We need our own four-wheel-steering robot chassis: a battery-powered base with a flat deck that moves parts and test gear around our plants, in the halls and across the yards between them, rain and dust included. We'll run these ourselves and pay for every repair, so our site fitters must be able to change a wheel, a drive or the battery with hand tools. Plan on 100 a year and a build cost under 10,000 euros each.

It carries 200 kg at 6 km/h, takes 15 degree ramps fully laden, holds itself there with the power off, and gets over 80 mm kerbs with the load on. The aisles are 1.4 m wide, and it has to turn round on the spot in them and also drive straight sideways into bays. Normal curves shouldn't drag the tyres over our painted floors. Doors are 950 mm clear, and the deck can't be higher than 600 mm. One charge should last an eight-hour shift. Aim for 120 kg without load, because of the vans' tail lifts.

Stay on 48 V and within 2.8 kW of motors in total, like the rest of our fleet. Our superstructures bolt down with M6 screws, centred on the deck: two rows of five across the robot, 300 mm apart, and two rows of three along it, 236 mm apart, all at 100 mm pitch. If one stops in a doorway, people must be able to push it away.

---

**What one wheel has to do**

The parts add up to about 139 kg, so I design for 339 kg laden, or 831 N a wheel. On 15° the robot needs 339 × 9.81 × sin 15° = 861 N. With 315 mm tyres that is 34 N m a wheel. A bought 500 W hub motor gives 39 N m rated and 90 N m peak, turns at 121 rpm (2 m/s), and has its own spring brake. Worn or damp linings call for the usual factor of 1.5, so the brake must hold 1.5 × 34 = 51 N m; 40 N m would leave a factor of only 1.2. Its magnet is therefore 80 mm across instead of 72, which gives 1.29 times the area to pull off stronger springs. A geared motor beside each wheel would have to swing with it and take the room that steering needs. For the structure I take three times the static load over kerbs.

**Four steered wheels, two servos**

Skid steering drags the tyres, and roller wheels don't climb kerbs. So every wheel steers, about kingpins 800 mm apart along the robot and 410 mm across. One servo per wheel would allow any direction, but it adds two servos, reducers and drivers. That is 8 kg in servos and reducers alone, and it strains the cost aim. The brief asks only for curves, spinning and sideways travel, and in all three the front and rear wheel of a side turn equally and oppositely. One servo per side is enough.

The range follows. Spinning takes atan(400/205) = 63° of toe-in and sideways travel takes 90°. I allow 40° of toe-out, which gives true rolling about any point on the robot's cross axis that lies 682 mm or more from the middle.

**Gears forward, chain aft**

A tie rod transmits poorly at the ends of a 130° range. Instead, a 34-tooth pinion turns a sector of a 68-tooth gear on the front head and reverses the motion. A 16-tooth sprocket in one piece with it drives 32 teeth on the rear head by chain, which does not reverse. Both ratios are 2:1.

The 1.27 N m servo gives 1.27 × 50 × 2 = 127 N m through its 50:1 reducer, or about 114 N m after losses, for the pair of wheels. I estimate 40 N m a wheel for steering on the spot while the hub motors roll the tyres round their kingpins; this is to be tested. The tyre's middle is 103 mm outboard of the kingpin, so drive force also twists the steering, but equal forces front and rear cancel in the linkage. The 220 N m peak pulls the chain with 220/0.0648 = 3.4 kN, and 08B-1 breaks at 17.8 kN. The same pull loads the reducer's output bearings, which are rated for 4 kN radial. The chain runs near the shaft's end and its pretension adds to the pull, so the bearing load at the chain's height must be worked out from the reducer's data sheet before it is tested.

**Room for the wheels to swing**

The lower bay is 300 mm wide. At 40° toe-out the tyre passes its wall with 14 mm in plan; at 45° about 1 mm would be left. The deck has full-width lobes over the wheels and a 630 mm waist. The connector panel sits in the waist, so plugs and their leads stay inside the 850 mm width.

**Springing beside the tyre**

Four rigid wheels would leave one in the air on a yard. A swinging arm needs space inside the steering sweep, so each wheel slides on two upright posts between kingpin and tyre. Two springs give 41 N/mm a corner. The payload takes 490/41 = 12 mm of the 36 mm to the buffer. Peak drive force, 90/0.1575 = 571 N at the floor, acts 388 mm below the crown that holds the posts and bends the pair to about 130 MPa. A kerb's thrust and the wheel load, which stands 63 mm outboard of the posts, add to that and are still to be worked out. The posts are quenched and tempered 42CrMo4, ground and hard chromed. The steering head above turns on two taper roller bearings 48 mm apart, of which the lower sees 571 × 0.428/0.048 = 5.1 kN.

**Steel for the load, aluminium for the weather**

A self-supporting aluminium shell would take the wheels' moments through welds that soften it. I put a welded S355 frame under the deck instead, with the M6 threads in its tubes, so a bolted-down payload doesn't load the shell. Two 60 × 30 × 2 rails run unbroken past the kingpins. With the whole payload at mid-length and a factor of three, each rail carries 981 × 3 × 0.8/4 = 589 N m. That is about 230 MPa at the section its holes weaken, against a yield of 355.

The shell hangs from the frame on eight screws. It is mostly 5052 sheet, with gaskets under deck, hatch, panel and end covers.

**No tooling worth the name**

At 100 a year and 10,000 euros, castings and pressings don't pay. Sheet is laser-cut and bent, tube is sawn, and both are welded in jigs. Kingpin seats and gear centres are reamed after welding, since heat moves them. Crowns, yokes and axle carriers are milled from 6061, and heads and kingpins are turned. Only the wheel discs need a forming tool.

**Power and leads**

A 48 V, 100 Ah pack holds 4.8 kWh, which allows 570 W on average over eight hours, as the controller parks the robot with 5% left. It slides in from the rear on two rails. Drivers stand on two trays beside it. Insulating trays under the chains keep grease and a parted chain off the wiring. Each motor lead is clipped to the leg and the shell, so only a 172 mm arch under the steering head flexes.

Opening the red switch or the stop loop takes the torque off all motors and lets the spring brakes close. A hold-to-run button under each end of the deck opens them again for pushing. If the pack has tripped, a backup battery of 48 V and 1 Ah behind the front cover feeds these buttons. The six brakes draw 1.8 A, so it lasts about half an hour.

**Building it and opening it again**

Shell and frame are welded, machined and coated separately. Resistors, backup battery, glands and loaded trays go into the shell; steering heads, servos, chains and chain trays go onto the frame. The frame is lowered in, then legs and wheels go on from below, then pack, covers and deck.

In service a wheel comes off with four clamp screws and one plug. The pack needs the rear cover's eight screws, two more and three plugs. The backup battery comes out at the front, with that cover's eight screws, two nuts and two leads. A servo lifts out between the rails once deck, chain and pack are off and its bracket's dowels are drawn.

**Check against the brief**

Before release, the tilt at which the robot may no longer drive sideways must be worked out and set.

- 200 kg: met by calculation in rails and springs; not yet shown in the posts, whose kerb load is missing from the sum. The welds are to be load-tested.
- 6 km/h: met, 7.2 km/h.
- 15° laden: met by calculation, 34 N m needed, plus about 2.5 for rolling resistance at 2% of the weight, and 39 rated. The margin is small, so the motors' heat on your longest ramp is to be tested. Parking: met by calculation, 51 N m of brake against 34, which is the usual factor of 1.5 for worn or damp linings.
- 80 mm kerb: missed from rest when laden. The legs clear it at 95 mm, but I estimate a run-up of 0.4 m/s; empty it should climb from rest. To be tested. Laden, it must back off from the kerb and take that run-up, and the operating manual must say so; the torque and the tyres' grip needed at the rear wheels, wet and dry, are to be worked out. Do your kerbs leave room for a run-up? If not, the hub motors need more peak torque.
- 1.4 m aisle: met. The deck's corners sweep 1.25 m, and the wheels reach 1.31 m as they swing into position.
- Sideways: met, but the base is then only 410 mm long, so speed is held to 0.5 m/s. The controller board has a tilt sensor to bar it on ramps, where a tall load could tip the robot; the angle is to be worked out.
- No dragging: met for centres 682 mm or more from the middle. Tighter curves need a stop and a spin.
- Doors: met, 850 mm. Deck height: met, 510 mm.
- 120 kg: missed, about 139 kg. Pack, motor wheels and steering units alone are 76 kg. The stronger brakes and the backup battery add 1.1 kg. The narrow rim, thin wing floors and windowed trays save only part of the excess. Losing 19 kg means about halving the 37 kg pack, to some 285 W on average; if a shift needs more, can the tail lifts take 139 kg?
- Eight-hour shift, rain and dust: to be tested.
- 48 V and 2.8 kW: met, 4 × 500 + 2 × 400 W.
- M6 pattern: met, 16 threads.
- Pushing a stopped robot: met only with the wheels straight, at about 67 N laden on level floor plus the motors' drag, which is to be measured. A tripped pack alone would leave the release buttons dead, so the backup battery feeds them; if that is empty too, they need 48 V from outside. Wheels that stopped in the spinning position must first be forced round against their reducers, which is to be tested; if people can't do it, the steering needs a hand drive, which isn't in the model yet.
- Repairs on site: met, with one weak spot. Changing a driver or a servo means taking off superstructure and deck, unhooking the chain and unscrewing its tray; for a servo the pack comes out too.
- Cost: not costed, so the 10,000 euros stay open until all parts are priced at 100 a year. The cost aim decided two servos instead of four, and cut and bent sheet instead of castings.

One more miss: with a full pack the braking resistors limit long 15° descents to about 0.55 m/s, or 2 km/h instead of 6. This stays open: either larger resistors or a charge limit that leaves the pack room for the returned energy must be worked out.

design.py (build123d, millimetres) builds the pieces and their assembly, and ends with product, the parts list, where each made piece names the folder of its shop programs. Its other words: bodies: what moves as one, the first standing still; joins: how the copies of a body hold; joints: a tree, each at 0 in the pose drawn; stops: copies that meet at the end of a range; couples: gears, screws, belts and cables; rolls: how it runs on the floor; springs: their two ends; cables: drawn only; order: each copy with the way it comes from, and how far; show: about six seconds of the product at work; along: threaded on before the wire is fixed; carries: the load of its use; yearly: how many are made in a year; spec: the ratings, loads, sizes and flows of such a product; drives: what moves each axis; tools: tool points with their payload. Part 1 of 4:

FILE: design.py
"""Four-wheel-steering robot chassis, 200 kg payload. Front is +x, left is +y."""
import math

from build123d import *


# ---------------------------------------------------------------- deck and shell
LENGTH, WIDTH, HEIGHT = 1050, 850, 510
WAIST_X, WAIST_Y = 220, 315
LOBE_CUT = 85
DECK_T, DECK_GASKET_T, DECK_GASKET_FREE = 3, 2, 2.5
DECK_Z = HEIGHT - DECK_T
SHEET_T, BEND_R = 2, 2
SKIRT_Z, SKIRT_TOP = 440, DECK_Z - DECK_GASKET_T
RIM_T, RIM_W, RIM_LUG_R = 6, 8, 8
EDGE_IN, WAIST_PITCH, END_PITCH, LOBE_SCREW_X, NOTCH_SCREW_X, DECK_SLOT_L = 10, 102, 101, 410, 306, 5
PAYLOAD_X, PAYLOAD_Y, PAYLOAD_PITCH = 150, 118, 100
WING_X, WING_FLARE_X, WING_Z = 225, 310, 345
BAY_X, BAY_Y, BAY_Z = 405, 150, 228
BAY_INSIDE, BAY_FLOOR = BAY_Y - SHEET_T, BAY_Z + SHEET_T
WING_MOUTH_X, WING_FLOOR_T = 306.5, 1.5
RIB_W, RIB_WALL, RIB_Z = 20, 2, 226
END_FRAME_T, END_BORDER = 6, 15
# Hatch, panel and end covers close on soft closed-cell EPDM foam, which follows the welded faces between the screws
GASKET_T, GASKET_FREE, END_GASKET_T, END_GASKET_FREE = 1, 1.5, 2, 3
END_Z, END_H = (BAY_FLOOR + SKIRT_Z) / 2, SKIRT_Z - BAY_FLOOR
SHELF_T, SHELF_R, SHELF_W, SHELF_SCREWS_Y = 3, 4, 200, (-80, -30, 30, 80)
HATCH_Z, HATCH_L, HATCH_H, HATCH_FLANGE_T, HATCH_R = 396, 392, 68, 2, 6
RAISED_L, RAISED_H, HATCH_T = 368, 44, 6
HATCH_POCKET = (360, 38, 3.5, 7)  # length, height, depth, corner radius
NOTCH_R, NOTCH_DEPTH, NOTCH_BLEND = 16, 6, 14
WINDOW_L, WINDOW_H, WINDOW_R = 364, 42, 5
HATCH_FRAME_T, HATCH_EAR = 4, 12
HATCH_SCREWS = [(x, y) for x in (-190, -60, 60, 190) for y in (-27.5, 27.5)]
HATCH_RIVETS = [(x, y) for x in (-206, 0, 206) for y in (-37, 37)]
PANEL_PITCH, BUTTON_HOLE = 61, 22.3
SOCKET_D, SOCKET_FLAT, SOCKET_PLAY = 21, 9.3, 0.15  # SP21: an M21 x 1 barrel with a flat against turning
GLAND_ALONG, GLAND_Z, GLAND_HOLE = 98, 378, 16.3  # outboard of the yoke's sweep
CLEAR = {3: 3.4, 4: 4.5, 5: 5.5, 6: 6.6, 8: 9, 10: 11}  # ISO 273 medium
SINK = {3: 6.8, 4: 9, 6: 13.4}  # for ISO 10642 heads
RIVET_HOLE, M3_STANDOFF_D, M4_STANDOFF_D, STUD_D = 3.1, 4.2, 7.1, 4
LEAD_IN = 0.5
EDGE_BREAK = 0.4  # on the cut edges that a hand meets

# ---------------------------------------------------------------- axes
KINGPIN_X, KINGPIN_Y = 400, 205
TOE_OUT, TOE_IN = 40, 90
POST_X, POST_Y, WHEEL_Y = 65, 40, 103  # from the kingpin, y outboard
WHEEL_D, TYRE_W = 315, 80
AXLE_Z = WHEEL_D / 2
WHEEL_TURNS = (30, -18, 48, 9)

# ---------------------------------------------------------------- steel frame
TUBE, LIGHT_TUBE, TUBE_R = 30, 25, 3
TUBE_WALL, LIGHT_WALL = 2, 1.5
FRAME_Z = DECK_Z - TUBE
RAIL_W, RAIL_Y = 60, 138  # the rails run unbroken past both kingpins and take the wheels' driving moments
RAIL_IN, RAIL_OUT = RAIL_Y - RAIL_W / 2, RAIL_Y + RAIL_W / 2
CROSS_GAP, CROSS_L, OUTRIGGER_L = 70, 500, 45
RAIL_L = 2 * (KINGPIN_X + CROSS_GAP) - TUBE
PLATE_T, PLATE_W = 6, 2 * CROSS_GAP - TUBE
PLATE_OUT, PLATE_IN = CROSS_L / 2 - KINGPIN_Y, KINGPIN_Y - RAIL_OUT
SERVO_PLATE = (57, 73, 36)  # along the rail, along the cross tube, corner cut
RIVET_NUT_D, RIVET_NUT_HEAD = 9, 11
FLOAT_D, ACCESS_D, WASHER = 8, 14, (6.4, 12, 1.6)  # the shell floats 1 each way on its eight M6 screws

# ---------------------------------------------------------------- steering head
HEAD_D, HEAD_Z = 70, 350
HEAD_FLANGE_D, CROWN_TOP, GEAR_Z, HEAD_SPIGOT_D, HEAD_SPIGOT_H = 92, 431, 444, 62, 3
FLOOR_HOLE_D, V_RING_D, LIP_PRESS, HEAD_BORE, PILOT_PLAY = 96, 90, 0.3, 48, 0.06
BEARING_ID, BEARING_OD, BEARING_W = 30, 55, 17  # ISO 355 32006 X
UPPER_BEARING_Z, LOWER_BEARING_Z = 419, 371
CUP_SEAT_R = (BEARING_OD - 0.08) / 2  # the cups turn with the load and are pressed in; the cones slide
SEAL_D, SEAL_W, CAP_W, LOCKNUT_W = 38, 7, 8, 10
KINGPIN_FLANGE_D, KINGPIN_FLANGE_T, KINGPIN_SPIGOT_D, KINGPIN_BORE, KINGPIN_Z = 76, 10, 25, 20, 360
KINGPIN_SCREW_R, HEAD_SCREW_R, STOP_R = 29, 40.5, 45
STOP_PIN_D, STOP_PIN_L, STOP_PIN_SEAT = 10, 16, 9.97
STOP_BLOCK, STOP_MARGIN = (10, 20, 30), 22  # the pin meets a block 3 degrees past the range
STOP_BLOCK_Z = FRAME_Z + PLATE_T - STOP_BLOCK[2]
STOP_ANGLES = (90 + TOE_OUT + STOP_MARGIN, 90 - TOE_IN - STOP_MARGIN)  # straight ahead, the pin points outboard

# ---------------------------------------------------------------- steering drive
MODULE, PINION_TEETH, GEAR_TEETH, BACKLASH, GEAR_W = 2.5, 34, 68, 0.15, 12
SECTOR_TEETH, HUB_R, WEB_T, GEAR_RECESS_R = 33, 56, 8, 74
GEAR_HOLE_D, GEAR_HOLE_R, GEAR_HOLE_STEP = 20, 62, 32
PINION_HOLE_D, PINION_HOLE_R = 16, 26
GEAR_CENTRES, MESH_ANGLE, BRACKET_ANGLE = MODULE * (PINION_TEETH + GEAR_TEETH) / 2, 55, -32
PINION_X = KINGPIN_X - GEAR_CENTRES * math.cos(math.radians(MESH_ANGLE))
PINION_Y = KINGPIN_Y - GEAR_CENTRES * math.sin(math.radians(MESH_ANGLE))
# ISO 606 08B-1 roller chain, which breaks at 17.8 kN; the drive's peak of 220 N m pulls it with 3.4 kN
CHAIN_PITCH, ROLLER_D, CHAIN_INSIDE, LINK_H, LINK_T, CHAIN_PIN = 12.7, 8.51, 7.75, 11.8, 1.5, (4.45, 17)
SMALL_TEETH, LARGE_TEETH, SMALL_TIP_D, LARGE_TIP_D = 16, 32, 70, 135
TOOTH_W, TOOTH_SEAT_R, TOOTH_CHAMFER, CHAIN_Z, DISH_R = 7.2, 4.35, (5, 1.3), 466.5, 53
REAR_LINKS, FRONT_LINKS, CHAIN_LEAD = 33, 25, 135  # each length's longer end is wound on as the wheels toe in
DRAW_BOLT_D, DRAW_SHANK_D, TURNBUCKLE, TURNBUCKLES_AT = 8, 7.1, (13, 50, 4), (340, 470)  # along the outer and the inner span
REDUCER_RATIO, REDUCER_D, REDUCER_L, REDUCER_Z, REDUCER_PILOT, REDUCER_SCREW_R = 50, 80, 84, 431, 60, 35
SHAFT_D, SHAFT_L, SHAFT_SHOULDER, KEY_W, KEY_L, KEYWAY_TO = 20, 40, 4, 6, 32, 12.8  # DIN 6885 key 6 x 6
PINION_HUB_D, PINION_W, SHAFT_WASHER = 32, 13, (30, 4)
PINION_Z, PINION_TOP = GEAR_Z - (PINION_W - GEAR_W) / 2, REDUCER_Z + SHAFT_L + 0.5
SERVO_W, SERVO_L, SERVO_SHAFT, SERVO_KEY, SERVO_SCREW_R = 60, 114, 14, 5, 35  # 60 mm servo flange
BRACKET_T, BRACKET_R, BRACKET_WALL, BRACKET_SWEEP, BRACKET_BORE = 10, 44, (48, 68), 40, 36
BRACKET_SCREW_R, BRACKET_SCREW_STEP, BRACKET_THREAD, PILOT_DEPTH = 58, 14.5, 22, 3.5
DOWEL_D, DOWEL_L, DOWEL_DEPTH, DOWEL_SEAT, DOWEL_HOLE = 8, 20, 12, 7.97, 8.02  # two dowels fix the gears' centres
# A tray of insulating sheet lies under each chain; its sides are measured from the spans' middles
CHAIN_TRAY_T, CHAIN_TRAY_R, CHAIN_TRAY_Z, CHAIN_TRAY_TOP, CHAIN_TRAY_SIDE, CHAIN_TRAY_ENDS = 2.5, 3, 455, 472, 16, (58, 682)
HANGERS = [(-190, 0), (0, 20), (190, 0)]  # from the rail's middle
HANGER_ACROSS, HANGER_HOLE, HANGER_ACCESS_D, HANGER_WASHER = 7, 5.5, 8, (4.3, 12, 1)

# ---------------------------------------------------------------- leg
CROWN_Z, BOSS_R = 388, 20
CROWN_R, CROWN_BLEND, CROWN_HOLE_D, CROWN_HOLES = 48, 12, 18, [(-35, 46), (35, 46)]
CROWN_STEP_Y, CROWN_STEP_H, CROWN_STEP_R = -8, 25, 3  # the ring is lower on its inboard side
# A bush's own press and its tube's close the 25 bore to 24.93. The post is ground to 24.82, is 24.85 with its chrome, and runs with 0.08 of play.
POST_D, BUSH_CLOSURE, POST_PLAY, CHROME = 25, 0.07, 0.08, 0.015
POST_GROUND_D = POST_D - BUSH_CLOSURE - POST_PLAY - 2 * CHROME
POST_Z, POST_BORE, POST_SEAT_D, POST_SEAT_L = 219, 20, POST_GROUND_D - 0.05, 40
YOKE_Z, YOKE_T, YOKE_BACK_Y, YOKE_RELIEF_R, YOKE_EDGE, ARCH_L, ARCH_R = 318, 24, 28, 37, 2, 88, 4
TUBE_D = 34
TUBE_BORE, TUBE_SEAT_D, PRESS = 27, 32, 0.09
BUSH_OD, BUSH_L, BUSH_PRESS, WIPER_H = 28, 20, 0.06, 7  # ISO 3547 bush 25 x 28 x 20
WIPER_NECK_R, WIPER_WIRE = 14.2, 1.4
CARRIER_Z, CARRIER_TOP, CARRIER_T, COLUMN_W, BRIDGE_Z, BRIDGE_TOP, CARRIER_R = 95, 250, 38, 40, 148, 188, 11
CARRIER_FOOT_D, CARRIER_NECK_Z, CARRIER_HOLE_D, CARRIER_HOLE_X = 32, BRIDGE_TOP + CARRIER_R, 18, 38
TUBE_Z, LOWER_BUSH_Z, SPRING_Z, POCKET_D, DRAIN_D = 200, 225, 98, 26, 4
MOTOR_CABLE_D, MOTOR_PLUG, CLIP_Z, CLIP_H, CLIP_REACH, CLIP_TURN = 8, (16, 70), CARRIER_TOP, 8, 29, 20
MOTOR_PLUG_Z = 195
TUBE_TOP = YOKE_Z + YOKE_T - WIPER_H
SPRING_WIRE, SPRING_OD, SPRING_COILS, SPRING_FREE = 4, 24, 16, 125  # shot-peened valve spring wire with ground ends, 41 N/mm a leg
SPRING_SEAT_D, SPRING_SEAT_L, SPRING_SEAT_T = 20.5, 8, 2
SPRING_L = POST_Z - SPRING_SEAT_T - SPRING_Z
ROD_Y, ROD_D, DAMPER_D, BUFFER_D, BUFFER_H = 48, 8, 20, 22, 10
DAMPER_L, DAMPER_END, PISTON_H, DAMPER_STUD, ROD_HOLE, CLAMP_THREAD = 126, 8, 8, 9, 9, 20
# Empty, a leg can drop 4; 200 kg take 12 of the way to the buffer, and leave 980 N a wheel for braking, slopes and bumps
DROOP, BUMP = 4, CROWN_Z - (YOKE_Z + YOKE_T + BUFFER_H)
AXLE_D, AXLE_FLAT, CLAMP = 25, 10, (60, 36, 15)
CLAMP_SCREWS = [(x, y) for x in (-20, 20) for y in (-9, 9)]

# ---------------------------------------------------------------- motor lead, clipped to the shell outside the sweep of leg and tyre
# From the gland it runs out, level along the wall until it is past the tyre, down at an angle, and back under the wing floor
LEAD_OUT, LEAD_ASIDE, LEAD_DIVE, LEAD_UNDER = 53, 60, 60, 46
LEAD_END, LEAD_FALL, LEAD_RISE, LEAD_BIGHT = (390, 258), 72, 40, 53  # on the trough's wall it falls, and rises into its last clip
P_CLIP_W, P_CLIP_T, P_CLIP_REACH = 12, 1.5, 14

# ---------------------------------------------------------------- wheel: z is outboard from the tyre's middle
DISC_D, DISC_FACE, DISC_H, DISC_T, DISC_EDGE_R = 285, 48, 8, 3, 12
STRIP_L, STRIP_W, STRIP_R, STRIP_T, RECESS_LEAN = 82, 20, 82, 1.5, 45
DISC_SCREW_R = (54, 108)
DISC_SEAT = DISC_FACE - STRIP_T - DISC_T
TREAD_COUNT, TREAD_DEPTH, TREAD_W = 44, 3, 2.5
RIM_D, RIM_FLANGE_D, RIM_HALF, BEAD_HALF, RIM_BORE = 230, 244, 30, 26, 210
WELL_R, WELL_HALF, COVER_SEAT_R, TYRE_WALL = 108, 19, 107, (10, 5)
STATOR_D, STATOR_BORE, STACK, SLOTS, POLES = 196, 154, 27, 36, 40
AXLE_END, COVER_SCREW_R = -86, 111
SPIDER_Z, SPIDER_T, SPOKES = -7, 3, 6
HALL_R, HALL_SLOTS, HALL_SENSOR, HALL_BOARD_R = 99, 3, (3, 4, 2.5), (80, 101)  # three slots apart, one to each phase
BRAKE_MAGNET, BRAKE_LIFT, ARMATURE_Z, ARMATURE_T, BRAKE_PLATE_T = (32, 80), 0.2, 12, 5, 4
BRAKE_POST_R, BRAKE_POST_D, BRAKE_SPOKE_W = 70, 6, 10
LINING, LINING_T, BRAKE_WEB_T, COVER_HUB_R = (110, 130), 5, 3, 29
LINING_Z = ARMATURE_Z + ARMATURE_T + BRAKE_LIFT / 2

# ---------------------------------------------------------------- electrics
BATTERY, BATTERY_X, BATTERY_FOOT = (630, 256, 172), -60, (22, 160, 3)
BEARER, BEARER_WALL, BEARER_L = 16, 1.5, 292  # three members across the trough carry the pack from wall to wall
BATTERY_RAIL, BATTERY_RAIL_T, BATTERY_PLAY, BATTERY_STOP_T, BATTERY_STOP_Y = 20, 2, 0.5, 6, 18
BATTERY_Z = BAY_FLOOR + BEARER + BATTERY_RAIL_T
BATTERY_FRONT, BATTERY_REAR = BATTERY_X + BATTERY[0] / 2 + BATTERY_FOOT[0], BATTERY_X - BATTERY[0] / 2
BATTERY_SCREW_X, BATTERY_SCREW_Y = BATTERY_REAR - 13, 60
BEARERS_X = (BATTERY_FRONT - 10, BATTERY_X)
BATTERY_RAIL_L = BEARERS_X[0] - BATTERY_SCREW_X
TRAY, TRAY_Y, STANDOFF_H, TRAY_LEDGE = (444, 130, 4), 223, 8, (19, 12)
TRAY_TOP = WING_Z + STANDOFF_H + TRAY[2]
TRAY_SCREWS = [(x, y) for x in (-205, 205) for y in (-57, 57)]
FOOT_T = 3
# Each unit: length, width, height, pitch of its screws along and across
WHEEL_DRIVER, STEER_DRIVER = (150, 96, 31, 140, 70), (118, 76, 34, 108, 50)
CONVERTER, FUSE_HOLDER = (110, 56, 25, 100, 0), (110, 30, 32, 98, 0)
CONTACTOR, BUS_BAR = (76, 50, 56, 64, 0), (84, 22, 14, 72, 0)
STOP_RELAY, OUTLET_FUSE, RESISTOR = (84, 24, 40, 74, 0), (58, 20, 16, 48, 0), (215, 60, 30, 203, 0)
RELEASE_DIODES = (84, 24, 25, 74, 0)
BACKUP = (100, 56, 60, 90, 0)
# Each place on a tray: x, y, turn
WHEEL_DRIVER_AT, STEER_DRIVER_AT = (-143, 0, 0), (158, 0, 0)
CONVERTER_AT, BOARD_AT = (62, 0, 90), (-18, 0, 90)
FUSE_AT, CONTACTOR_AT, BUS_BARS_AT = (15, -45, 0), (62, 18, 90), ((-42, 18, 90), (-2, 18, 90))
STOP_RELAY_AT, OUTLET_FUSE_AT, RELEASE_DIODES_AT = (145, -52, 0), (125, 52, 0), (145, -52, 0)
RESISTOR_AT = (385, -328, 0)  # on a lobe's floor, which cools it
BACKUP_AT = (356, 0, 90)  # on the trough's floor between the servos, within reach behind the front cover
RELEASE_AT = (495, 122)  # under each end of the deck, where the fingers of a hand that pushes or pulls lie
RELEASE_SEAL_T, RELEASE_SEAL_FREE = 1, 1.2
BOARD, BOARD_PITCH, BOARD_LIFT = (116, 84, 1.6), (108, 76), 6
TILT_SENSOR = (8.6, 7.6, 3.3)
RECEIVER, RECEIVER_AT, AERIAL_SLEEVE = (50, 20, 18), (60, 443), 30


# ================================================================ geometry shared by the pieces
def polar(r, angle):
    return r * math.cos(math.radians(angle)), r * math.sin(math.radians(angle))


def circle_of(r, count, start=0):
    return [polar(r, start + 360 * k / count) for k in range(count)]


def four_ways(points):
    return sorted({(a * x + 0, b * y + 0) for x, y in points for a in (-1, 1) for b in (-1, 1)})


def half_outline(inset=0):
    """The left half of the bow tie, from the front round to the rear."""
    k, notch = inset * math.tan(math.radians(22.5)), WIDTH / 2 - WAIST_Y
    front = [(LENGTH / 2 - inset, WIDTH / 2 - LOBE_CUT - k), (LENGTH / 2 - LOBE_CUT - k, WIDTH / 2 - inset),
             (WAIST_X + notch + k, WIDTH / 2 - inset), (WAIST_X + k, WAIST_Y - inset)]
    return front + [(-x, y) for x, y in reversed(front)]


def bow_tie(inset, radius):
    with BuildSketch() as outline:
        Polygon(*half_outline(inset), *[(-x, -y) for x, y in half_outline(inset)], align=None)
        fillet(outline.vertices(), radius)
    return outline.sketch


def bent_section(outer, t, r):
    """A strip of thickness t to the left of the line `outer`, bent with the inner radius r."""
    points = [Vector(*p) for p in outer]
    ways = [(b - a).normalized() for a, b in zip(points, points[1:])]
    normals = [Vector(-w.Y, w.X) for w in ways]
    inner = [p + (m + n) * (t / (1 + m.dot(n))) for p, m, n in zip(points, normals[:1] + normals, normals + normals[-1:])]
    with BuildSketch() as section:
        Polygon(*points, *reversed(inner), align=None)
        for k in range(1, len(points) - 1):
            radii = (r + t, r) if ways[k - 1].cross(ways[k]).Z > 0 else (r, r + t)
            for corner, radius in zip((points[k], inner[k]), radii):
                fillet(section.vertices().sort_by_distance(corner)[0], radius)
    return section.sketch


def outer_edges(face, outer, plane=Plane.XY):
    """The edges of a bent strip's cut face that follow the line `outer`, drawn in the plane."""
    line = Wire.make_polygon([plane.from_local_coords(p) for p in outer], close=False)
    return face.edges().filter_by(lambda e: all(line.distance_to(end) < 0.01 for end in e.vertices()))


def lathe_section(*points):
    """Half the section of a round piece, as (radius, z)."""
    with BuildSketch(Plane.XZ) as section:
        Polygon(*points, align=None)
    return section.sketch


def toothed_outline(teeth):
    """A 20 degree involute wheel with a tooth on +x."""
    pitch_r = MODULE * teeth / 2
    base_r, tip_r, root_r = pitch_r * math.cos(math.radians(20)), pitch_r + MODULE, pitch_r - 1.25 * MODULE

    def involute(r):
        pressure = math.acos(min(base_r / r, 1))
        return math.degrees(math.tan(pressure) - pressure)

    def half_tooth(r):
        return math.degrees((math.pi * MODULE / 2 - BACKLASH / 2) / (2 * pitch_r)) + involute(pitch_r) - involute(r)

    flank = (root_r, pitch_r, tip_r)
    with BuildSketch() as tooth:
        with BuildLine():
            flanks = [ThreePointArc(*[polar(r, side * half_tooth(r)) for r in flank]) for side in (-1, 1)]
            Line(flanks[0] @ 1, flanks[1] @ 1)
            Polyline(flanks[0] @ 0, (root_r - MODULE, 0), flanks[1] @ 0)
        make_face()
    with BuildSketch() as wheel:
        Circle(root_r + 0.01)
        with PolarLocations(0, teeth):
            add(tooth.sketch)
    return wheel.sketch


def pitch_radius(teeth):
    return CHAIN_PITCH / 2 / math.sin(math.pi / teeth)


def tooth_gap(teeth, tip_d):
    """An ISO 606 gap on +x, half way between the narrowest and the widest form: the roller's seat and two flanks."""
    seat_angle, flank_r = 130 - 90 / teeth, round(ROLLER_D * (0.12 * (teeth + 2) + 0.008 * (teeth ** 2 + 180)) / 2)
    with BuildSketch() as gap:
        with BuildLine():
            seat = CenterArc((pitch_radius(teeth) + TOOTH_SEAT_R - ROLLER_D / 2, 0), TOOTH_SEAT_R, 180 - seat_angle / 2, seat_angle)
            flanks = [JernArc(seat @ end, (seat % end) * way, flank_r, -way * math.degrees(CHAIN_PITCH / 2 / flank_r)) for end, way in ((0, -1), (1, 1))]
            Polyline(flanks[0] @ 1, (tip_d / 2 + ROLLER_D, 0), flanks[1] @ 1)
        make_face()
    return gap.sketch


def sprocket_rim(tip_d, z):
    """The chamfered rim round the height z, as (radius, z) from below."""
    tip, half, (long, deep) = tip_d / 2, TOOTH_W / 2, TOOTH_CHAMFER
    return [(tip - long, z - half), (tip, z - half + deep), (tip, z + half - deep), (tip - long, z + half)]


def tooth_gaps(teeth, tip_d, z):
    gap = tooth_gap(teeth, tip_d)
    with BuildSketch(Plane.XY.offset(z)) as gaps:
        with PolarLocations(0, teeth):
            add(gap)
    return gaps.sketch


def socket_section(play):
    """An SP21 socket's barrel, or with play its cut-out."""
    with BuildSketch() as section:
        Circle(SOCKET_D / 2 + play)
        with Locations((SOCKET_FLAT + play, 0)):
            Rectangle(SOCKET_D, SOCKET_D, align=(Align.MIN, Align.CENTER), mode=Mode.SUBTRACT)
        fillet(section.vertices().group_by(Axis.X)[-1], 3)
    return section.sketch


def keyed_bore():
    with BuildSketch() as bore:
        Circle(SHAFT_D / 2)
        Rectangle(KEYWAY_TO, KEY_W, align=(Align.MIN, Align.CENTER))
    return bore.sketch


def holes(places, diameter, z=0, depth=None):
    """Holes along z, to a depth from the face at z, or right through."""
    with Locations(*[(x, y, z) for x, y in places]):
        Hole(diameter / 2, depth)


def unit_screws(unit, at):
    x, y, turn = at
    places = four_ways([(unit[3] / 2, unit[4] / 2)])
    return [(x - v, y + u) if turn else (x + u, y + v) for u, v in places]


UP = (Align.CENTER, Align.CENTER, Align.MIN)
DOWN = (Align.CENTER, Align.CENTER, Align.MAX)
NOTCH_SCREW_Y = NOTCH_SCREW_X + WAIST_Y - WAIST_X - round(EDGE_IN * math.sqrt(2))
DECK_SCREWS = four_ways([(k * WAIST_PITCH, WAIST_Y - EDGE_IN) for k in range(3)] + [(LENGTH / 2 - EDGE_IN, k * END_PITCH) for k in range(4)]
                        + [(LOBE_SCREW_X, WIDTH / 2 - EDGE_IN), (NOTCH_SCREW_X, NOTCH_SCREW_Y)])
DECK_SLOTS = [((x, y), 0 if abs(x) > LOBE_SCREW_X else 90) for x, y in DECK_SCREWS]
PAYLOAD_HOLES = four_ways([(PAYLOAD_X, k * PAYLOAD_PITCH) for k in range(3)] + [(k * PAYLOAD_PITCH, PAYLOAD_Y) for k in range(2)])
END_SCREWS = [p for p in four_ways([(a * (BAY_INSIDE - END_BORDER / 2), b * (END_H - END_BORDER) / 2) for a in (0, 1) for b in (0, 1)]) if any(p)]
PANEL_X = [(k - 2.5) * PANEL_PITCH for k in range(6)]
POSTS = [(-POST_X, POST_Y), (POST_X, POST_Y)]
KINGPIN_SCREWS, CROWN_SCREWS = circle_of(KINGPIN_SCREW_R, 6), circle_of(HEAD_SCREW_R, 6)
GEAR_SCREWS = CROWN_SCREWS[1:]  # the stop pin takes the sixth place
LONG_CROWN_SCREWS, SHORT_CROWN_SCREWS = CROWN_SCREWS[:4], CROWN_SCREWS[4:]
HEAD_THREADS = CROWN_SCREWS + [(-y, x) for x, y in GEAR_SCREWS]
GEAR_HOLES, PINION_HOLES = [polar(GEAR_HOLE_R, 180 + k * GEAR_HOLE_STEP) for k in range(-2, 3)], circle_of(PINION_HOLE_R, 6, 30)
REDUCER_SCREWS = circle_of(REDUCER_SCREW_R, 4, 45)
BRACKET_SCREWS, BRACKET_DOWELS = ([polar(BRACKET_SCREW_R, k * BRACKET_SCREW_STEP) for k in steps] for steps in ((-1, 0, 1), (-2, 2)))
SERVO_PLATE_SCREWS, SERVO_PLATE_DOWELS = (
    [tuple(Vector(PINION_X - KINGPIN_X, PINION_Y - KINGPIN_Y) + Vector(p).rotate(Axis.Z, BRACKET_ANGLE))[:2] for p in places]
    for places in (BRACKET_SCREWS, BRACKET_DOWELS))
DISC_SCREWS = [p for r in DISC_SCREW_R for p in circle_of(r, 4)]
BOARD_HOLES = four_ways([(BOARD_PITCH[0] / 2, BOARD_PITCH[1] / 2)])
BOARD_STANDOFFS = unit_screws((*BOARD, *BOARD_PITCH), BOARD_AT)
DRIVER_SCREWS = unit_screws(WHEEL_DRIVER, WHEEL_DRIVER_AT) + unit_screws(STEER_DRIVER, STEER_DRIVER_AT)
CONTROL_SCREWS = (DRIVER_SCREWS + unit_screws(CONVERTER, CONVERTER_AT) + unit_screws(STOP_RELAY, STOP_RELAY_AT)
                  + unit_screws(OUTLET_FUSE, OUTLET_FUSE_AT))
RESISTOR_STUDS = unit_screws(RESISTOR, RESISTOR_AT)
BACKUP_STUDS = unit_screws(BACKUP, BACKUP_AT)
POWER_SCREWS = (DRIVER_SCREWS + unit_screws(FUSE_HOLDER, FUSE_AT) + unit_screws(CONTACTOR, CONTACTOR_AT)
                + [p for at in BUS_BARS_AT for p in unit_screws(BUS_BAR, at)] + unit_screws(RELEASE_DIODES, RELEASE_DIODES_AT))
FLARE_ANGLE = math.degrees(math.atan2(WAIST_Y - BAY_Y, WING_FLARE_X - WING_X))
FLARE_L = (WAIST_Y - BAY_Y - 1) / math.sin(math.radians(FLARE_ANGLE))
WING_INSIDE_X = WING_X - SHEET_T * math.tan(math.radians(FLARE_ANGLE / 2))


def on_flare(along):
    """A point on the outside of the upper bay's flared wall."""
    x, y = polar(along, -FLARE_ANGLE)
    return WING_X + x, WAIST_Y + y


def gland_plane(end):
    (x, y), (u, v) = on_flare(GLAND_ALONG), polar(1, 90 - FLARE_ANGLE)
    return Plane((end * x, y, GLAND_Z), x_dir=(0, 0, 1), z_dir=(end * u, v, 0))


def flare_inside(y):
    return WING_INSIDE_X + (WAIST_Y - SHEET_T - y) / math.tan(math.radians(FLARE_ANGLE)), y


SKIRT_LINE = [(LENGTH / 2, 0), *half_outline(), (-LENGTH / 2, 0)]
WALL_LINE = [on_flare(FLARE_L), (WING_X, WAIST_Y), (-WING_X, WAIST_Y), (-on_flare(FLARE_L)[0], on_flare(FLARE_L)[1])]
TROUGH_LINE = [(-BAY_Y, SKIRT_Z - BAY_Z), (-BAY_Y, 0), (BAY_Y, 0), (BAY_Y, SKIRT_Z - BAY_Z)]
SHELF_LINE = [(LENGTH / 2 - SHEET_T - BAY_X, 0), (0, 0), (0, SKIRT_Z + SHEET_T - FRAME_Z)]
SHELF_NUTS = [(KINGPIN_X + CROSS_GAP - BAY_X, y) for y in SHELF_SCREWS_Y]

# The front left motor lead, from the gland's mouth to its last clip; the other three are its mirror images
P_CLIP_LIFT = MOTOR_CABLE_D / 2 + P_CLIP_T
LEAD_Y, LEAD_Z = BAY_Y + P_CLIP_LIFT, WING_Z - P_CLIP_LIFT
GLAND_AT, OUTWARD, INBOARD = Vector(*on_flare(GLAND_ALONG), GLAND_Z), Vector(polar(1, 90 - FLARE_ANGLE)), Vector(polar(1, -FLARE_ANGLE))
FALLING, RISING = (Vector(1, 0, 0).rotate(Axis.Y, angle) for angle in (LEAD_FALL, -LEAD_RISE))
LEAD_EDGE = Vector(*on_flare(GLAND_ALONG - LEAD_ASIDE - (GLAND_Z - LEAD_Z) / math.tan(math.radians(LEAD_DIVE))), LEAD_Z)
LEAD_BACK, LEAD_LAST = LEAD_EDGE - OUTWARD * LEAD_UNDER, Vector(LEAD_END[0], LEAD_Y, LEAD_END[1])
LEAD_LOW = LEAD_LAST - RISING * LEAD_BIGHT
LEAD_HIGH = LEAD_LOW + FALLING * ((LEAD_Z - LEAD_LOW.Z) / FALLING.Z)
LEAD_WALL = LEAD_BACK + INBOARD * ((LEAD_Y - LEAD_BACK.Y) / INBOARD.Y)
LEAD_WAY = [*[p + OUTWARD * LEAD_OUT for p in (GLAND_AT, GLAND_AT - INBOARD * LEAD_ASIDE, LEAD_EDGE)], LEAD_BACK, LEAD_WALL, LEAD_HIGH, LEAD_LOW, LEAD_LAST]


def clip_seat(on_lead, toward_lead, normal):
    """A P-clip's stud on the shell's face, the way from there to the lead, and the face's normal."""
    return on_lead - toward_lead * P_CLIP_REACH - Vector(normal) * P_CLIP_LIFT, toward_lead, Vector(normal)


WING_SEATS = [clip_seat(LEAD_EDGE - OUTWARD * P_CLIP_W, -INBOARD, (0, 0, -1)), clip_seat((LEAD_BACK + LEAD_WALL) / 2, OUTWARD, (0, 0, -1))]
TROUGH_SEATS = [clip_seat((LEAD_HIGH + LEAD_LOW) / 2, FALLING.rotate(Axis.Y, -90), (0, 1, 0)),
                clip_seat(LEAD_LAST - RISING * (P_CLIP_W / 2), RISING.rotate(Axis.Y, 90), (0, 1, 0))]
WING_STUDS = [(end * stud.X, stud.Y) for stud, *_ in WING_SEATS for end in (-1, 1)]
TROUGH_STUDS = [(end * stud.X, stud.Z - BAY_Z) for stud, *_ in TROUGH_SEATS for end in (-1, 1)]


# ================================================================ shell: welded aluminium sheet
def make_skirt_half():
    with BuildPart() as skirt:
        extrude(bent_section(SKIRT_LINE, SHEET_T, BEND_R), SKIRT_TOP - SKIRT_Z, dir=(0, 0, 1))
        for k, z in ((0, 0), (-1, SKIRT_TOP - SKIRT_Z)):
            chamfer(outer_edges(skirt.faces().sort_by(Axis.Z)[k], SKIRT_LINE, Plane.XY.offset(z)), EDGE_BREAK)
    return skirt.part


def rim_opening():
    """What the rim and its gasket leave open: each deck screw has a lug."""
    with BuildSketch() as opening:
        add(bow_tie(SHEET_T + RIM_W, 5))
        with Locations(*DECK_SCREWS):
            Circle(RIM_LUG_R, mode=Mode.SUBTRACT)
        fillet(opening.vertices().filter_by(lambda v: any(math.dist((v.X, v.Y), at) < RIM_LUG_R + 0.1 for at in DECK_SCREWS)), 3)
    return opening.sketch


def make_rim():
    with BuildPart() as rim:
        extrude(bow_tie(SHEET_T, 3), RIM_T)
        extrude(rim_opening(), RIM_T, mode=Mode.SUBTRACT)
        holes(DECK_SCREWS, 4)
    return rim.part


def make_lobe_floor():
    corners = half_outline(SHEET_T)[:3]
    left = [*corners, (WING_INSIDE_X, WING_INSIDE_X + corners[2][1] - corners[2][0]), flare_inside(WAIST_Y - SHEET_T),
            flare_inside(BAY_INSIDE), (BAY_X - END_FRAME_T, BAY_INSIDE)]
    with BuildPart() as floor:
        with BuildSketch() as plan:
            Polygon(*left, *[(x, -y) for x, y in reversed(left)], align=None)
            fillet([v for v in plan.vertices() if v.X > WING_FLARE_X], 3)
        extrude(amount=SHEET_T)
        holes([(KINGPIN_X, -KINGPIN_Y), (KINGPIN_X, KINGPIN_Y)], FLOOR_HOLE_D)
        holes(RESISTOR_STUDS, STUD_D)  # M4 self-clinching studs
        holes([RELEASE_AT], BUTTON_HOLE)  # IEC 60947-5-1, 22 mm
    return floor.part


def make_bay_wall():
    with BuildPart() as wall:
        extrude(bent_section(WALL_LINE, SHEET_T, BEND_R), SKIRT_Z - WING_Z, dir=(0, 0, 1))
        chamfer(outer_edges(wall.faces().sort_by(Axis.Z)[0], WALL_LINE), EDGE_BREAK)
        with BuildSketch(Plane((0, WAIST_Y, HATCH_Z - WING_Z), x_dir=(1, 0, 0), z_dir=(0, -1, 0))):
            RectangleRounded(WINDOW_L, WINDOW_H, WINDOW_R)
            with Locations(*HATCH_SCREWS):
                Circle(CLEAR[4] / 2)
            with Locations(*HATCH_RIVETS):
                Circle(RIVET_HOLE / 2)
        extrude(amount=SHEET_T, mode=Mode.SUBTRACT)
        with Locations(*[Pos(0, 0, -WING_Z) * gland_plane(end).location for end in (-1, 1)]):
            Hole(GLAND_HOLE / 2, SHEET_T)
    return wall.part


def make_wing_floor():
    front = [(WING_MOUTH_X, BAY_INSIDE), flare_inside(BAY_Y + 2.5), flare_inside(WAIST_Y - SHEET_T)]
    with BuildPart() as floor:
        with BuildSketch() as plan:
            Polygon(*front, *[(-x, y) for x, y in reversed(front)], align=None)
            fillet(plan.vertices().group_by(Axis.Y)[-1], 3)
        extrude(amount=WING_FLOOR_T)
        holes([(x, TRAY_Y + y) for x, y in TRAY_SCREWS], M4_STANDOFF_D)  # M4 self-clinching standoffs
        holes(WING_STUDS, STUD_D)  # M4 self-clinching studs
    return floor.part


def make_trough():
    with BuildPart() as trough:
        extrude(Plane.YZ * bent_section(TROUGH_LINE, SHEET_T, BEND_R), BAY_X, both=True)
        for k, x in ((0, -BAY_X), (-1, BAY_X)):
            chamfer(outer_edges(trough.faces().sort_by(Axis.X)[k], TROUGH_LINE, Plane.YZ.offset(x)), EDGE_BREAK)
        with Locations((0, 0, WING_Z - BAY_Z)):
            Box(2 * WING_MOUTH_X, 2 * BAY_Y, SKIRT_Z - WING_Z, align=UP, mode=Mode.SUBTRACT)
        with Locations(Plane.XZ):
            holes(TROUGH_STUDS, STUD_D)  # M4 self-clinching studs
        holes(BACKUP_STUDS, STUD_D)  # the same
    return trough.part


def make_end_frame():
    with BuildPart() as frame:
        with BuildSketch():
            RectangleRounded(2 * BAY_INSIDE, END_H, 3)
            RectangleRounded(2 * (BAY_INSIDE - END_BORDER), END_H - 2 * END_BORDER, 4, mode=Mode.SUBTRACT)
        extrude(amount=END_FRAME_T)
        holes(END_SCREWS, 4)
    return frame.part


def make_rib():
    with BuildPart() as rib:
        with BuildSketch():
            RectangleRounded(RIB_W, RIB_W, RIB_WALL)
            Rectangle(RIB_W - 2 * RIB_WALL, RIB_W - 2 * RIB_WALL, mode=Mode.SUBTRACT)
        extrude(amount=WING_Z - RIB_Z)
    return rib.part


def make_shelf():
    with BuildPart() as shelf:
        extrude(Plane.XZ * bent_section(SHELF_LINE, SHELF_T, SHELF_R), SHELF_W / 2, both=True)
        with Locations(*SHELF_NUTS):  # M6 rivet nuts
            CounterSinkHole(RIVET_NUT_D / 2, RIVET_NUT_HEAD / 2, SHELF_T, 90)
    return shelf.part


def make_bearer():
    with BuildPart() as bearer:
        with BuildSketch(Plane.YZ):
            RectangleRounded(BEARER, BEARER, BEARER_WALL)
            Rectangle(BEARER - 2 * BEARER_WALL, BEARER - 2 * BEARER_WALL, mode=Mode.SUBTRACT)
        extrude(amount=BEARER_L / 2, both=True)
    return bearer.part


def make_battery_sill():
    with BuildPart() as sill:  # the pack's rear foot is screwed to it
        Box(BEARER, BEARER_L, BATTERY_Z - BAY_FLOOR, align=UP)
        holes([(0, -BATTERY_SCREW_Y), (0, BATTERY_SCREW_Y)], 8)
    return sill.part


def make_battery_rail():
    with BuildPart() as rail:  # an angle: the pack slides on one leg and is guided by the other
        with BuildSketch(Plane.YZ):
            Rectangle(BATTERY_RAIL, BATTERY_RAIL_T, align=Align.MIN)
            Rectangle(BATTERY_RAIL_T, BATTERY_RAIL, align=Align.MIN)
        extrude(amount=BATTERY_RAIL_L / 2, both=True)
    return rail.part


def make_battery_stop():
    """It stops the pack's front foot at x = 0, and hooks over it with a lead-in; y is up from the trough's floor."""
    back, throat = BEARERS_X[0] + BEARER / 2 - BATTERY_FRONT, BATTERY_Z + BATTERY_FOOT[2] + 0.3 - BAY_FLOOR
    with BuildPart() as stop:
        with BuildSketch():
            Polygon((back, 0), (22, 0), (22, 8), (8, throat + 10), (-15, throat + 10), (-15, throat + 3), (-8, throat), (0, throat),
                    (0, BEARER), (back, BEARER), align=None)
        extrude(amount=BATTERY_STOP_T / 2, both=True)
    return stop.part


# ================================================================ deck and covers
def make_deck():
    with BuildPart() as deck:
        extrude(bow_tie(0, 3), DECK_T)
        with BuildSketch():
            with Locations(*[Location(at, turn) for at, turn in DECK_SLOTS]):
                SlotCenterToCenter(DECK_SLOT_L, CLEAR[4])
        extrude(amount=DECK_T, mode=Mode.SUBTRACT)
        chamfer([e for w in deck.faces().sort_by(Axis.Z)[-1].inner_wires() for e in w.edges()], (SINK[4] - CLEAR[4]) / 2)
        with Locations(*[(x, y, DECK_T) for x, y in PAYLOAD_HOLES]):
            CounterSinkHole(CLEAR[6] / 2, CLEAR[6] / 2 + EDGE_BREAK, counter_sink_angle=90)
        chamfer([e for face in deck.faces().filter_by(Axis.Z) for e in face.outer_wire().edges()], EDGE_BREAK)
    return deck.part


def make_deck_gasket():
    with BuildPart() as gasket:
        extrude(bow_tie(0.3, 3), DECK_GASKET_FREE)
        extrude(rim_opening(), DECK_GASKET_FREE, mode=Mode.SUBTRACT)
        holes(DECK_SCREWS, 5)
    return gasket.part


def hatch_outline():
    with BuildSketch() as outline:
        RectangleRounded(HATCH_L, HATCH_H, HATCH_R)
        with Locations((0, HATCH_H / 2 - NOTCH_DEPTH + NOTCH_R)):
            Circle(NOTCH_R, mode=Mode.SUBTRACT)
        fillet(outline.vertices().filter_by(lambda v: abs(v.X) < NOTCH_R and v.Y > HATCH_H / 2 - 0.1), NOTCH_BLEND)
    return outline.sketch


def make_hatch():
    length, height, depth, radius = HATCH_POCKET
    with BuildPart() as hatch:
        extrude(hatch_outline(), HATCH_FLANGE_T)
        with BuildSketch():
            RectangleRounded(RAISED_L, RAISED_H, 1)
        extrude(amount=HATCH_T)
        chamfer([e for face in hatch.faces().filter_by(Axis.Z).sort_by(Axis.Z)[1:] for e in face.outer_wire().edges()], EDGE_BREAK)
        with BuildSketch():
            RectangleRounded(length, height, radius)
        extrude(amount=depth, mode=Mode.SUBTRACT)
        holes(HATCH_SCREWS, CLEAR[4])
    return hatch.part


def make_panel():
    with BuildPart() as panel:
        add(make_hatch())
        holes([(x, 0) for x in PANEL_X[:2]], BUTTON_HOLE)  # IEC 60947-5-1, 22 mm
        with BuildSketch():
            with Locations(*[(x, 0) for x in PANEL_X[2:]]):
                add(socket_section(SOCKET_PLAY))
        extrude(amount=HATCH_T, mode=Mode.SUBTRACT)
    return panel.part


def make_hatch_gasket():
    with BuildPart() as gasket:
        with BuildSketch():
            add(hatch_outline())
            RectangleRounded(WINDOW_L, WINDOW_H, WINDOW_R, mode=Mode.SUBTRACT)
        extrude(amount=GASKET_FREE)
        holes(HATCH_SCREWS, CLEAR[4])
    return gasket.part


def make_hatch_frame():
    with BuildPart() as frame:  # backs the wall behind the gasket, with an ear for each rivet
        with BuildSketch():
            RectangleRounded(HATCH_L, HATCH_H, HATCH_R)
            for x, y in HATCH_RIVETS:
                root = min(HATCH_SCREWS, key=lambda at: math.dist(at, (x, y))) if x else (0, math.copysign(WINDOW_H / 2, y))
                SlotCenterPoint((Vector(root) + Vector(x, y)) / 2, (x, y), HATCH_EAR)
            RectangleRounded(WINDOW_L, WINDOW_H, WINDOW_R, mode=Mode.SUBTRACT)
        extrude(amount=HATCH_FRAME_T)
        holes(HATCH_SCREWS, 4)
        holes(HATCH_RIVETS, RIVET_HOLE)
    return frame.part


def end_outline():
    with BuildSketch() as outline:
        RectangleRounded(2 * BAY_INSIDE, END_H - 2, 4)
    return outline.sketch


def make_end_cover():
    with BuildPart() as cover:
        extrude(end_outline(), SHEET_T)
        chamfer(cover.faces().filter_by(Axis.Z).edges(), EDGE_BREAK)
        holes(END_SCREWS, CLEAR[4])
    return cover.part


def make_end_gasket():
    with BuildPart() as gasket:
        with BuildSketch():
            add(end_outline())
            RectangleRounded(2 * (BAY_INSIDE - END_BORDER), END_H - 2 * END_BORDER, 4, mode=Mode.SUBTRACT)
        extrude(amount=END_GASKET_FREE)
        holes(END_SCREWS, CLEAR[4])
    return gasket.part


# ================================================================ frame: welded steel tube
def frame_tube(width, height, wall, length, nuts=()):
    """A tube along x, with countersunk seats for M6 rivet nuts in its top."""
    with BuildPart() as tube:
        with BuildSketch(Plane.YZ):
            RectangleRounded(width, height, TUBE_R)
            RectangleRounded(width - 2 * wall, height - 2 * wall, TUBE_R - wall, mode=Mode.SUBTRACT)
        extrude(amount=length / 2, both=True)
        for x, y in nuts:
            with Locations((x, y, height / 2)):
                CounterSinkHole(RIVET_NUT_D / 2, RIVET_NUT_HEAD / 2, height / 2, 90)
    return tube.part


RAIL_NUTS = [(x, y - RAIL_Y) for x, y in PAYLOAD_HOLES if RAIL_IN < y < RAIL_OUT]
CROSSBAR_NUTS = [(y, 0) for x, y in PAYLOAD_HOLES if x == PAYLOAD_X and abs(y) < RAIL_IN]
OUTRIGGER_Y, STUB_L = RAIL_OUT + OUTRIGGER_L / 2, PLATE_IN + PLATE_OUT
OUTRIGGER_NUTS = [(2 * PAYLOAD_PITCH - OUTRIGGER_Y, 0)]


def make_rail():
    with BuildPart() as rail:
        add(frame_tube(RAIL_W, TUBE, TUBE_WALL, RAIL_L, RAIL_NUTS))
        holes(HANGERS, CLEAR[4])
        holes(HANGERS, HANGER_ACCESS_D, TUBE / 2, TUBE / 2)
    return rail.part


def make_crossbar():
    return frame_tube(LIGHT_TUBE, LIGHT_TUBE, LIGHT_WALL, 2 * RAIL_IN, CROSSBAR_NUTS)


def make_middle_crossbar():
    return frame_tube(LIGHT_TUBE, LIGHT_TUBE, LIGHT_WALL, 2 * RAIL_IN)

def make_outrigger():
    return frame_tube(LIGHT_TUBE, LIGHT_TUBE, LIGHT_WALL, OUTRIGGER_L, OUTRIGGER_NUTS)


def make_inner_cross_tube():
    return frame_tube(TUBE, TUBE, TUBE_WALL, 2 * RAIL_IN)


def make_cross_stub():
    return frame_tube(TUBE, TUBE, TUBE_WALL, STUB_L)


def make_outer_cross_tube():
    with BuildPart() as tube:
        add(frame_tube(TUBE, TUBE, TUBE_WALL, CROSS_L))
        holes([(y, 0) for y in SHELF_SCREWS_Y], FLOAT_D)
        holes([(y, 0) for y in SHELF_SCREWS_Y], ACCESS_D, TUBE / 2, TUBE / 2)
    return tube.part


def make_corner_plate():
    with BuildPart() as plate:
        with BuildSketch():
            with Locations((0, (PLATE_OUT - PLATE_IN) / 2)):
                Rectangle(PLATE_W, STUB_L)
            with Locations(*[Location(polar(STOP_R, angle), angle) for angle in STOP_ANGLES]):
                Rectangle(STOP_BLOCK[0] + 0.3, STOP_BLOCK[1] + 0.3, mode=Mode.SUBTRACT)
        extrude(amount=PLATE_T / 2, both=True)
        Hole(KINGPIN_SPIGOT_D / 2)
        holes(KINGPIN_SCREWS, CLEAR[8])
    return plate.part


def make_stop_block():
    with BuildPart() as block:
        Box(*STOP_BLOCK, align=UP)
    return block.part


def make_servo_plate():
    along, across, cut = SERVO_PLATE
    with BuildPart() as plate:  # a gusset between the rail and the inner cross tube; the origin lies on the front kingpin
        with BuildSketch() as plan:
            with Locations((-PLATE_W / 2, RAIL_IN - KINGPIN_Y)):
                Rectangle(along, across, align=(Align.MIN, Align.MAX))
            chamfer(plan.vertices().group_by(Axis.Y)[0].sort_by(Axis.X)[-1], cut)
        extrude(amount=PLATE_T / 2, both=True)
        holes(SERVO_PLATE_SCREWS, CLEAR[8])
        holes(SERVO_PLATE_DOWELS, DOWEL_HOLE)
    return plate.part


# ================================================================ steering
KINGPIN_SHOULDER = UPPER_BEARING_Z + BEARING_W - FRAME_Z
KINGPIN_END, KINGPIN_THREAD = KINGPIN_Z - FRAME_Z, LOWER_BEARING_Z + 2 - FRAME_Z
KINGPIN_SPIGOT_R = (KINGPIN_SPIGOT_D - 0.04) / 2
# Outlines as (radius, z), each from the free end to the flange
KINGPIN_SHANK = [(BEARING_ID / 2 - 1, KINGPIN_END), (BEARING_ID / 2, KINGPIN_END + 1), (BEARING_ID / 2, KINGPIN_SHOULDER),
                 (SEAL_D / 2 - 1, KINGPIN_SHOULDER), (SEAL_D / 2, KINGPIN_SHOULDER + 2), (SEAL_D / 2, -KINGPIN_FLANGE_T - 3),
                 (SEAL_D / 2 + 3, -KINGPIN_FLANGE_T), (KINGPIN_FLANGE_D / 2, -KINGPIN_FLANGE_T)]
KINGPIN_SPIGOT = [(KINGPIN_SPIGOT_R - LEAD_IN, PLATE_T - 1), (KINGPIN_SPIGOT_R, PLATE_T - 1 - LEAD_IN), (KINGPIN_SPIGOT_R, 0), (KINGPIN_FLANGE_D / 2, 0)]


def make_kingpin():
    with BuildPart() as kingpin:  # M30 x 1.5 at the lower end, for a KM6 locknut
        revolve(lathe_section((0, KINGPIN_END), *KINGPIN_SHANK, *reversed(KINGPIN_SPIGOT), (0, PLATE_T - 1)), Axis.Z)
        Hole(KINGPIN_BORE / 2)
        holes(KINGPIN_SCREWS, 8)
    return kingpin.part


HEAD_H, HEAD_R, SPIGOT_R = GEAR_Z + HEAD_SPIGOT_H - HEAD_Z, (HEAD_D - PILOT_PLAY) / 2, (HEAD_SPIGOT_D - PILOT_PLAY) / 2
HEAD_BARREL = [(HEAD_R - 1, 0), (HEAD_R, 1), (HEAD_R, CROWN_TOP - HEAD_Z), (HEAD_FLANGE_D / 2, CROWN_TOP - HEAD_Z)]
HEAD_TOP = [(SPIGOT_R - 0.5, HEAD_H), (SPIGOT_R, HEAD_H - 0.5), (SPIGOT_R, GEAR_Z - HEAD_Z), (HEAD_FLANGE_D / 2, GEAR_Z - HEAD_Z)]
HEAD_LOWER_SEAT, HEAD_UPPER_SEAT = (
    [(CUP_SEAT_R + 1, mouth), (CUP_SEAT_R, mouth + way), (CUP_SEAT_R, seat - HEAD_Z), (HEAD_BORE / 2, seat - HEAD_Z)]
    for mouth, way, seat in ((0, 1, LOWER_BEARING_Z + BEARING_W), (HEAD_H, -1, UPPER_BEARING_Z)))


def make_steering_head():
    with BuildPart() as head:
        revolve(lathe_section(*HEAD_BARREL, *reversed(HEAD_TOP), *HEAD_UPPER_SEAT, *reversed(HEAD_LOWER_SEAT)), Axis.Z)
        holes(HEAD_THREADS, 6, GEAR_Z - HEAD_Z, GEAR_Z - CROWN_TOP)
    return head.part


def head_mounting():
    """What both the gear and the sprocket have: a pilot bore, five countersunk holes and the stop pin's seat."""
    with Locations(Rot(180, 0, 0)):
        CounterSinkHole(HEAD_SPIGOT_D / 2, HEAD_SPIGOT_D / 2 + LEAD_IN, counter_sink_angle=90)
    with Locations(*[(x, y, WEB_T) for x, y in GEAR_SCREWS]):
        CounterSinkHole(CLEAR[6] / 2, SINK[6] / 2, counter_sink_angle=90)
    holes([(STOP_R, 0)], STOP_PIN_SEAT)


def gear_blank():
    """The hub, and the sector round -x that the steering's range needs."""
    half, knee = 180 * SECTOR_TEETH / GEAR_TEETH, GEAR_RECESS_R - 2
    lean = math.degrees(math.acos(HUB_R / knee))
    with BuildSketch() as blank:
        with BuildLine():
            tips = CenterArc((0, 0), MODULE * (GEAR_TEETH + 2) / 2, 180 - half, 2 * half)
            hub = CenterArc((0, 0), HUB_R, half + lean - 180, 2 * (180 - half - lean))
            Polyline(hub @ 1, polar(knee, 180 - half), tips @ 0)
            Polyline(tips @ 1, polar(knee, 180 + half), hub @ 0)
        make_face()
        with Locations(*GEAR_HOLES):
            Circle(GEAR_HOLE_D / 2, mode=Mode.SUBTRACT)
    return blank.sketch


def make_gear():
    with BuildPart() as gear:
        extrude(toothed_outline(GEAR_TEETH) & gear_blank(), GEAR_W, dir=(0, 0, 1))
        with Locations((0, 0, WEB_T)):
            Cylinder(GEAR_RECESS_R, GEAR_W, align=UP, mode=Mode.SUBTRACT)
        head_mounting()
    return gear.part


SPROCKET_RIM = sprocket_rim(LARGE_TIP_D, CHAIN_Z - GEAR_Z)
SPROCKET_OUTSIDE = [(HUB_R, 0), (HUB_R, SPROCKET_RIM[0][1]), *SPROCKET_RIM]
SPROCKET_DISH = [(DISH_R, SPROCKET_RIM[-1][1]), (DISH_R, WEB_T)]


def make_sprocket():
    with BuildPart() as sprocket:  # dished round the kingpin's flange and the stop blocks
        revolve(lathe_section((0, 0), *SPROCKET_OUTSIDE, *SPROCKET_DISH, (0, WEB_T)), Axis.Z)
        extrude(tooth_gaps(LARGE_TEETH, LARGE_TIP_D, CHAIN_Z - GEAR_Z), TOOTH_W / 2, both=True, mode=Mode.SUBTRACT)
        head_mounting()
    return sprocket.part


PINION_BOTTOM, PINION_H = REDUCER_Z + SHAFT_SHOULDER - PINION_Z, PINION_TOP - PINION_Z
PINION_RIM = sprocket_rim(SMALL_TIP_D, CHAIN_Z - PINION_Z)


def make_pinion():
    hub = PINION_HUB_D / 2
    with BuildPart() as pinion:  # pinion and small sprocket in one piece, on the whole length of the key
        extrude(toothed_outline(PINION_TEETH), PINION_W)
        holes(PINION_HOLES, PINION_HOLE_D)
        revolve(lathe_section((0, PINION_BOTTOM), (hub, PINION_BOTTOM), (hub, PINION_RIM[0][1]), *PINION_RIM, (hub, PINION_RIM[-1][1]),
                              (hub, PINION_H), (0, PINION_H)), Axis.Z)
        extrude(tooth_gaps(SMALL_TEETH, SMALL_TIP_D, CHAIN_Z - PINION_Z), TOOTH_W / 2, both=True, mode=Mode.SUBTRACT)
        extrude(keyed_bore(), PINION_H, both=True, mode=Mode.SUBTRACT)
    return pinion.part


def make_shaft_washer():
    with BuildPart() as washer:
        Cylinder(SHAFT_WASHER[0] / 2, SHAFT_WASHER[1], align=DOWN)
        CounterSinkHole(CLEAR[6] / 2, SINK[6] / 2, counter_sink_angle=90)
    return washer.part


def bracket_wall():
    inner, outer = BRACKET_WALL
    with BuildSketch() as wall:
        with BuildLine():
            arcs = [CenterArc((0, 0), r, -BRACKET_SWEEP, 2 * BRACKET_SWEEP) for r in (inner, outer)]
            for end in (0, 1):
                Line(arcs[0] @ end, arcs[1] @ end)
        make_face()
    return wall.sketch


def bracket_base():
    with BuildSketch() as base:
        Circle(BRACKET_R)
        with BuildLine():
            tip = CenterArc((0, 0), BRACKET_WALL[1], -BRACKET_SWEEP, 2 * BRACKET_SWEEP)
            lean = BRACKET_SWEEP + math.degrees(math.acos(BRACKET_R / BRACKET_WALL[1]))
            Polyline(tip @ 1, polar(BRACKET_R, lean), polar(BRACKET_R, -lean), tip @ 0)
        make_face()
    return base.sketch


def make_servo_bracket():
    with BuildPart() as bracket:
        extrude(bracket_base(), BRACKET_T, dir=(0, 0, 1))
        extrude(bracket_wall(), FRAME_Z - REDUCER_Z, dir=(0, 0, 1))
        Hole(BRACKET_BORE / 2)
        Cylinder(REDUCER_PILOT / 2, PILOT_DEPTH, align=UP, mode=Mode.SUBTRACT)
        with Locations(*[(x, y, BRACKET_T) for x, y in REDUCER_SCREWS]):
            CounterSinkHole(CLEAR[6] / 2, SINK[6] / 2, counter_sink_angle=90)
        holes(BRACKET_SCREWS, 8, FRAME_Z - REDUCER_Z, BRACKET_THREAD)
        holes(BRACKET_DOWELS, DOWEL_SEAT, FRAME_Z - REDUCER_Z, DOWEL_DEPTH + 3)
    return bracket.part


# ================================================================ leg: the origin lies on the kingpin's axis, +y is outboard
def crown_outline():
    with BuildSketch() as plan:
        Circle(CROWN_R)
        with Locations((0, POST_Y)):
            SlotCenterToCenter(2 * POST_X, 2 * BOSS_R)
        fillet(plan.vertices().filter_by(lambda v: abs(v.Y - POST_Y + BOSS_R) < 0.01 and abs(v.X) < CROWN_R), CROWN_BLEND)
    return plan.sketch


def make_crown():
    with BuildPart() as crown:
        extrude(crown_outline(), CROWN_TOP - CROWN_Z)
        Hole(HEAD_D / 2)
        holes(POSTS, POST_SEAT_D, 0, POST_SEAT_L)
        sides = crown.faces().filter_by(Axis.Z).sort_by(SortBy.AREA)[-2:]
        chamfer(sides.edges().filter_by(GeomType.CIRCLE).filter_by(lambda e: e.is_closed), LEAD_IN)
        with BuildSketch(Plane.YZ):
            with Locations((CROWN_STEP_Y, CROWN_STEP_H)):
                RectangleRounded(CROWN_R, 2 * CROWN_STEP_H, CROWN_STEP_R, align=Align.MAX)
        extrude(amount=CROWN_R, both=True, mode=Mode.SUBTRACT)
        holes(CROWN_SCREWS, CLEAR[6])
        holes(CROWN_HOLES, CROWN_HOLE_D)
        holes([(0, ROD_Y)], 6, 0, DAMPER_STUD + 2)
    return crown.part


POST_R, POST_L = POST_GROUND_D / 2, CROWN_Z + POST_SEAT_L - POST_Z
POST_FOOT = [(SPRING_SEAT_D / 2, 0), (SPRING_SEAT_D / 2, SPRING_SEAT_L + 1), (POST_BORE / 2, SPRING_SEAT_L + 1)]


def make_post():
    with BuildPart() as post:  # a plain ground tube, with no step where it leaves the crown
        revolve(lathe_section(*reversed(POST_FOOT), (POST_R - 0.5, 0), (POST_R, 1.5), (POST_R, POST_L - 1.5), (POST_R - 0.5, POST_L),
                              (POST_BORE / 2, POST_L)), Axis.Z)
    return post.part


SPRING_SEAT_R = (SPRING_SEAT_D + 0.06) / 2
SPRING_SEAT = [(SPRING_SEAT_R - LEAD_IN, SPRING_SEAT_L), (SPRING_SEAT_R, SPRING_SEAT_L - 1), (SPRING_SEAT_R, 0), (SPRING_OD / 2, 0), (SPRING_OD / 2, -SPRING_SEAT_T)]


def make_spring_seat():
    with BuildPart() as seat:  # closes the post's foot, but for a vent
        revolve(lathe_section((0, SPRING_SEAT_L), *SPRING_SEAT, (0, -SPRING_SEAT_T)), Axis.Z)
        Hole(SPRING_OD / 4)
    return seat.part
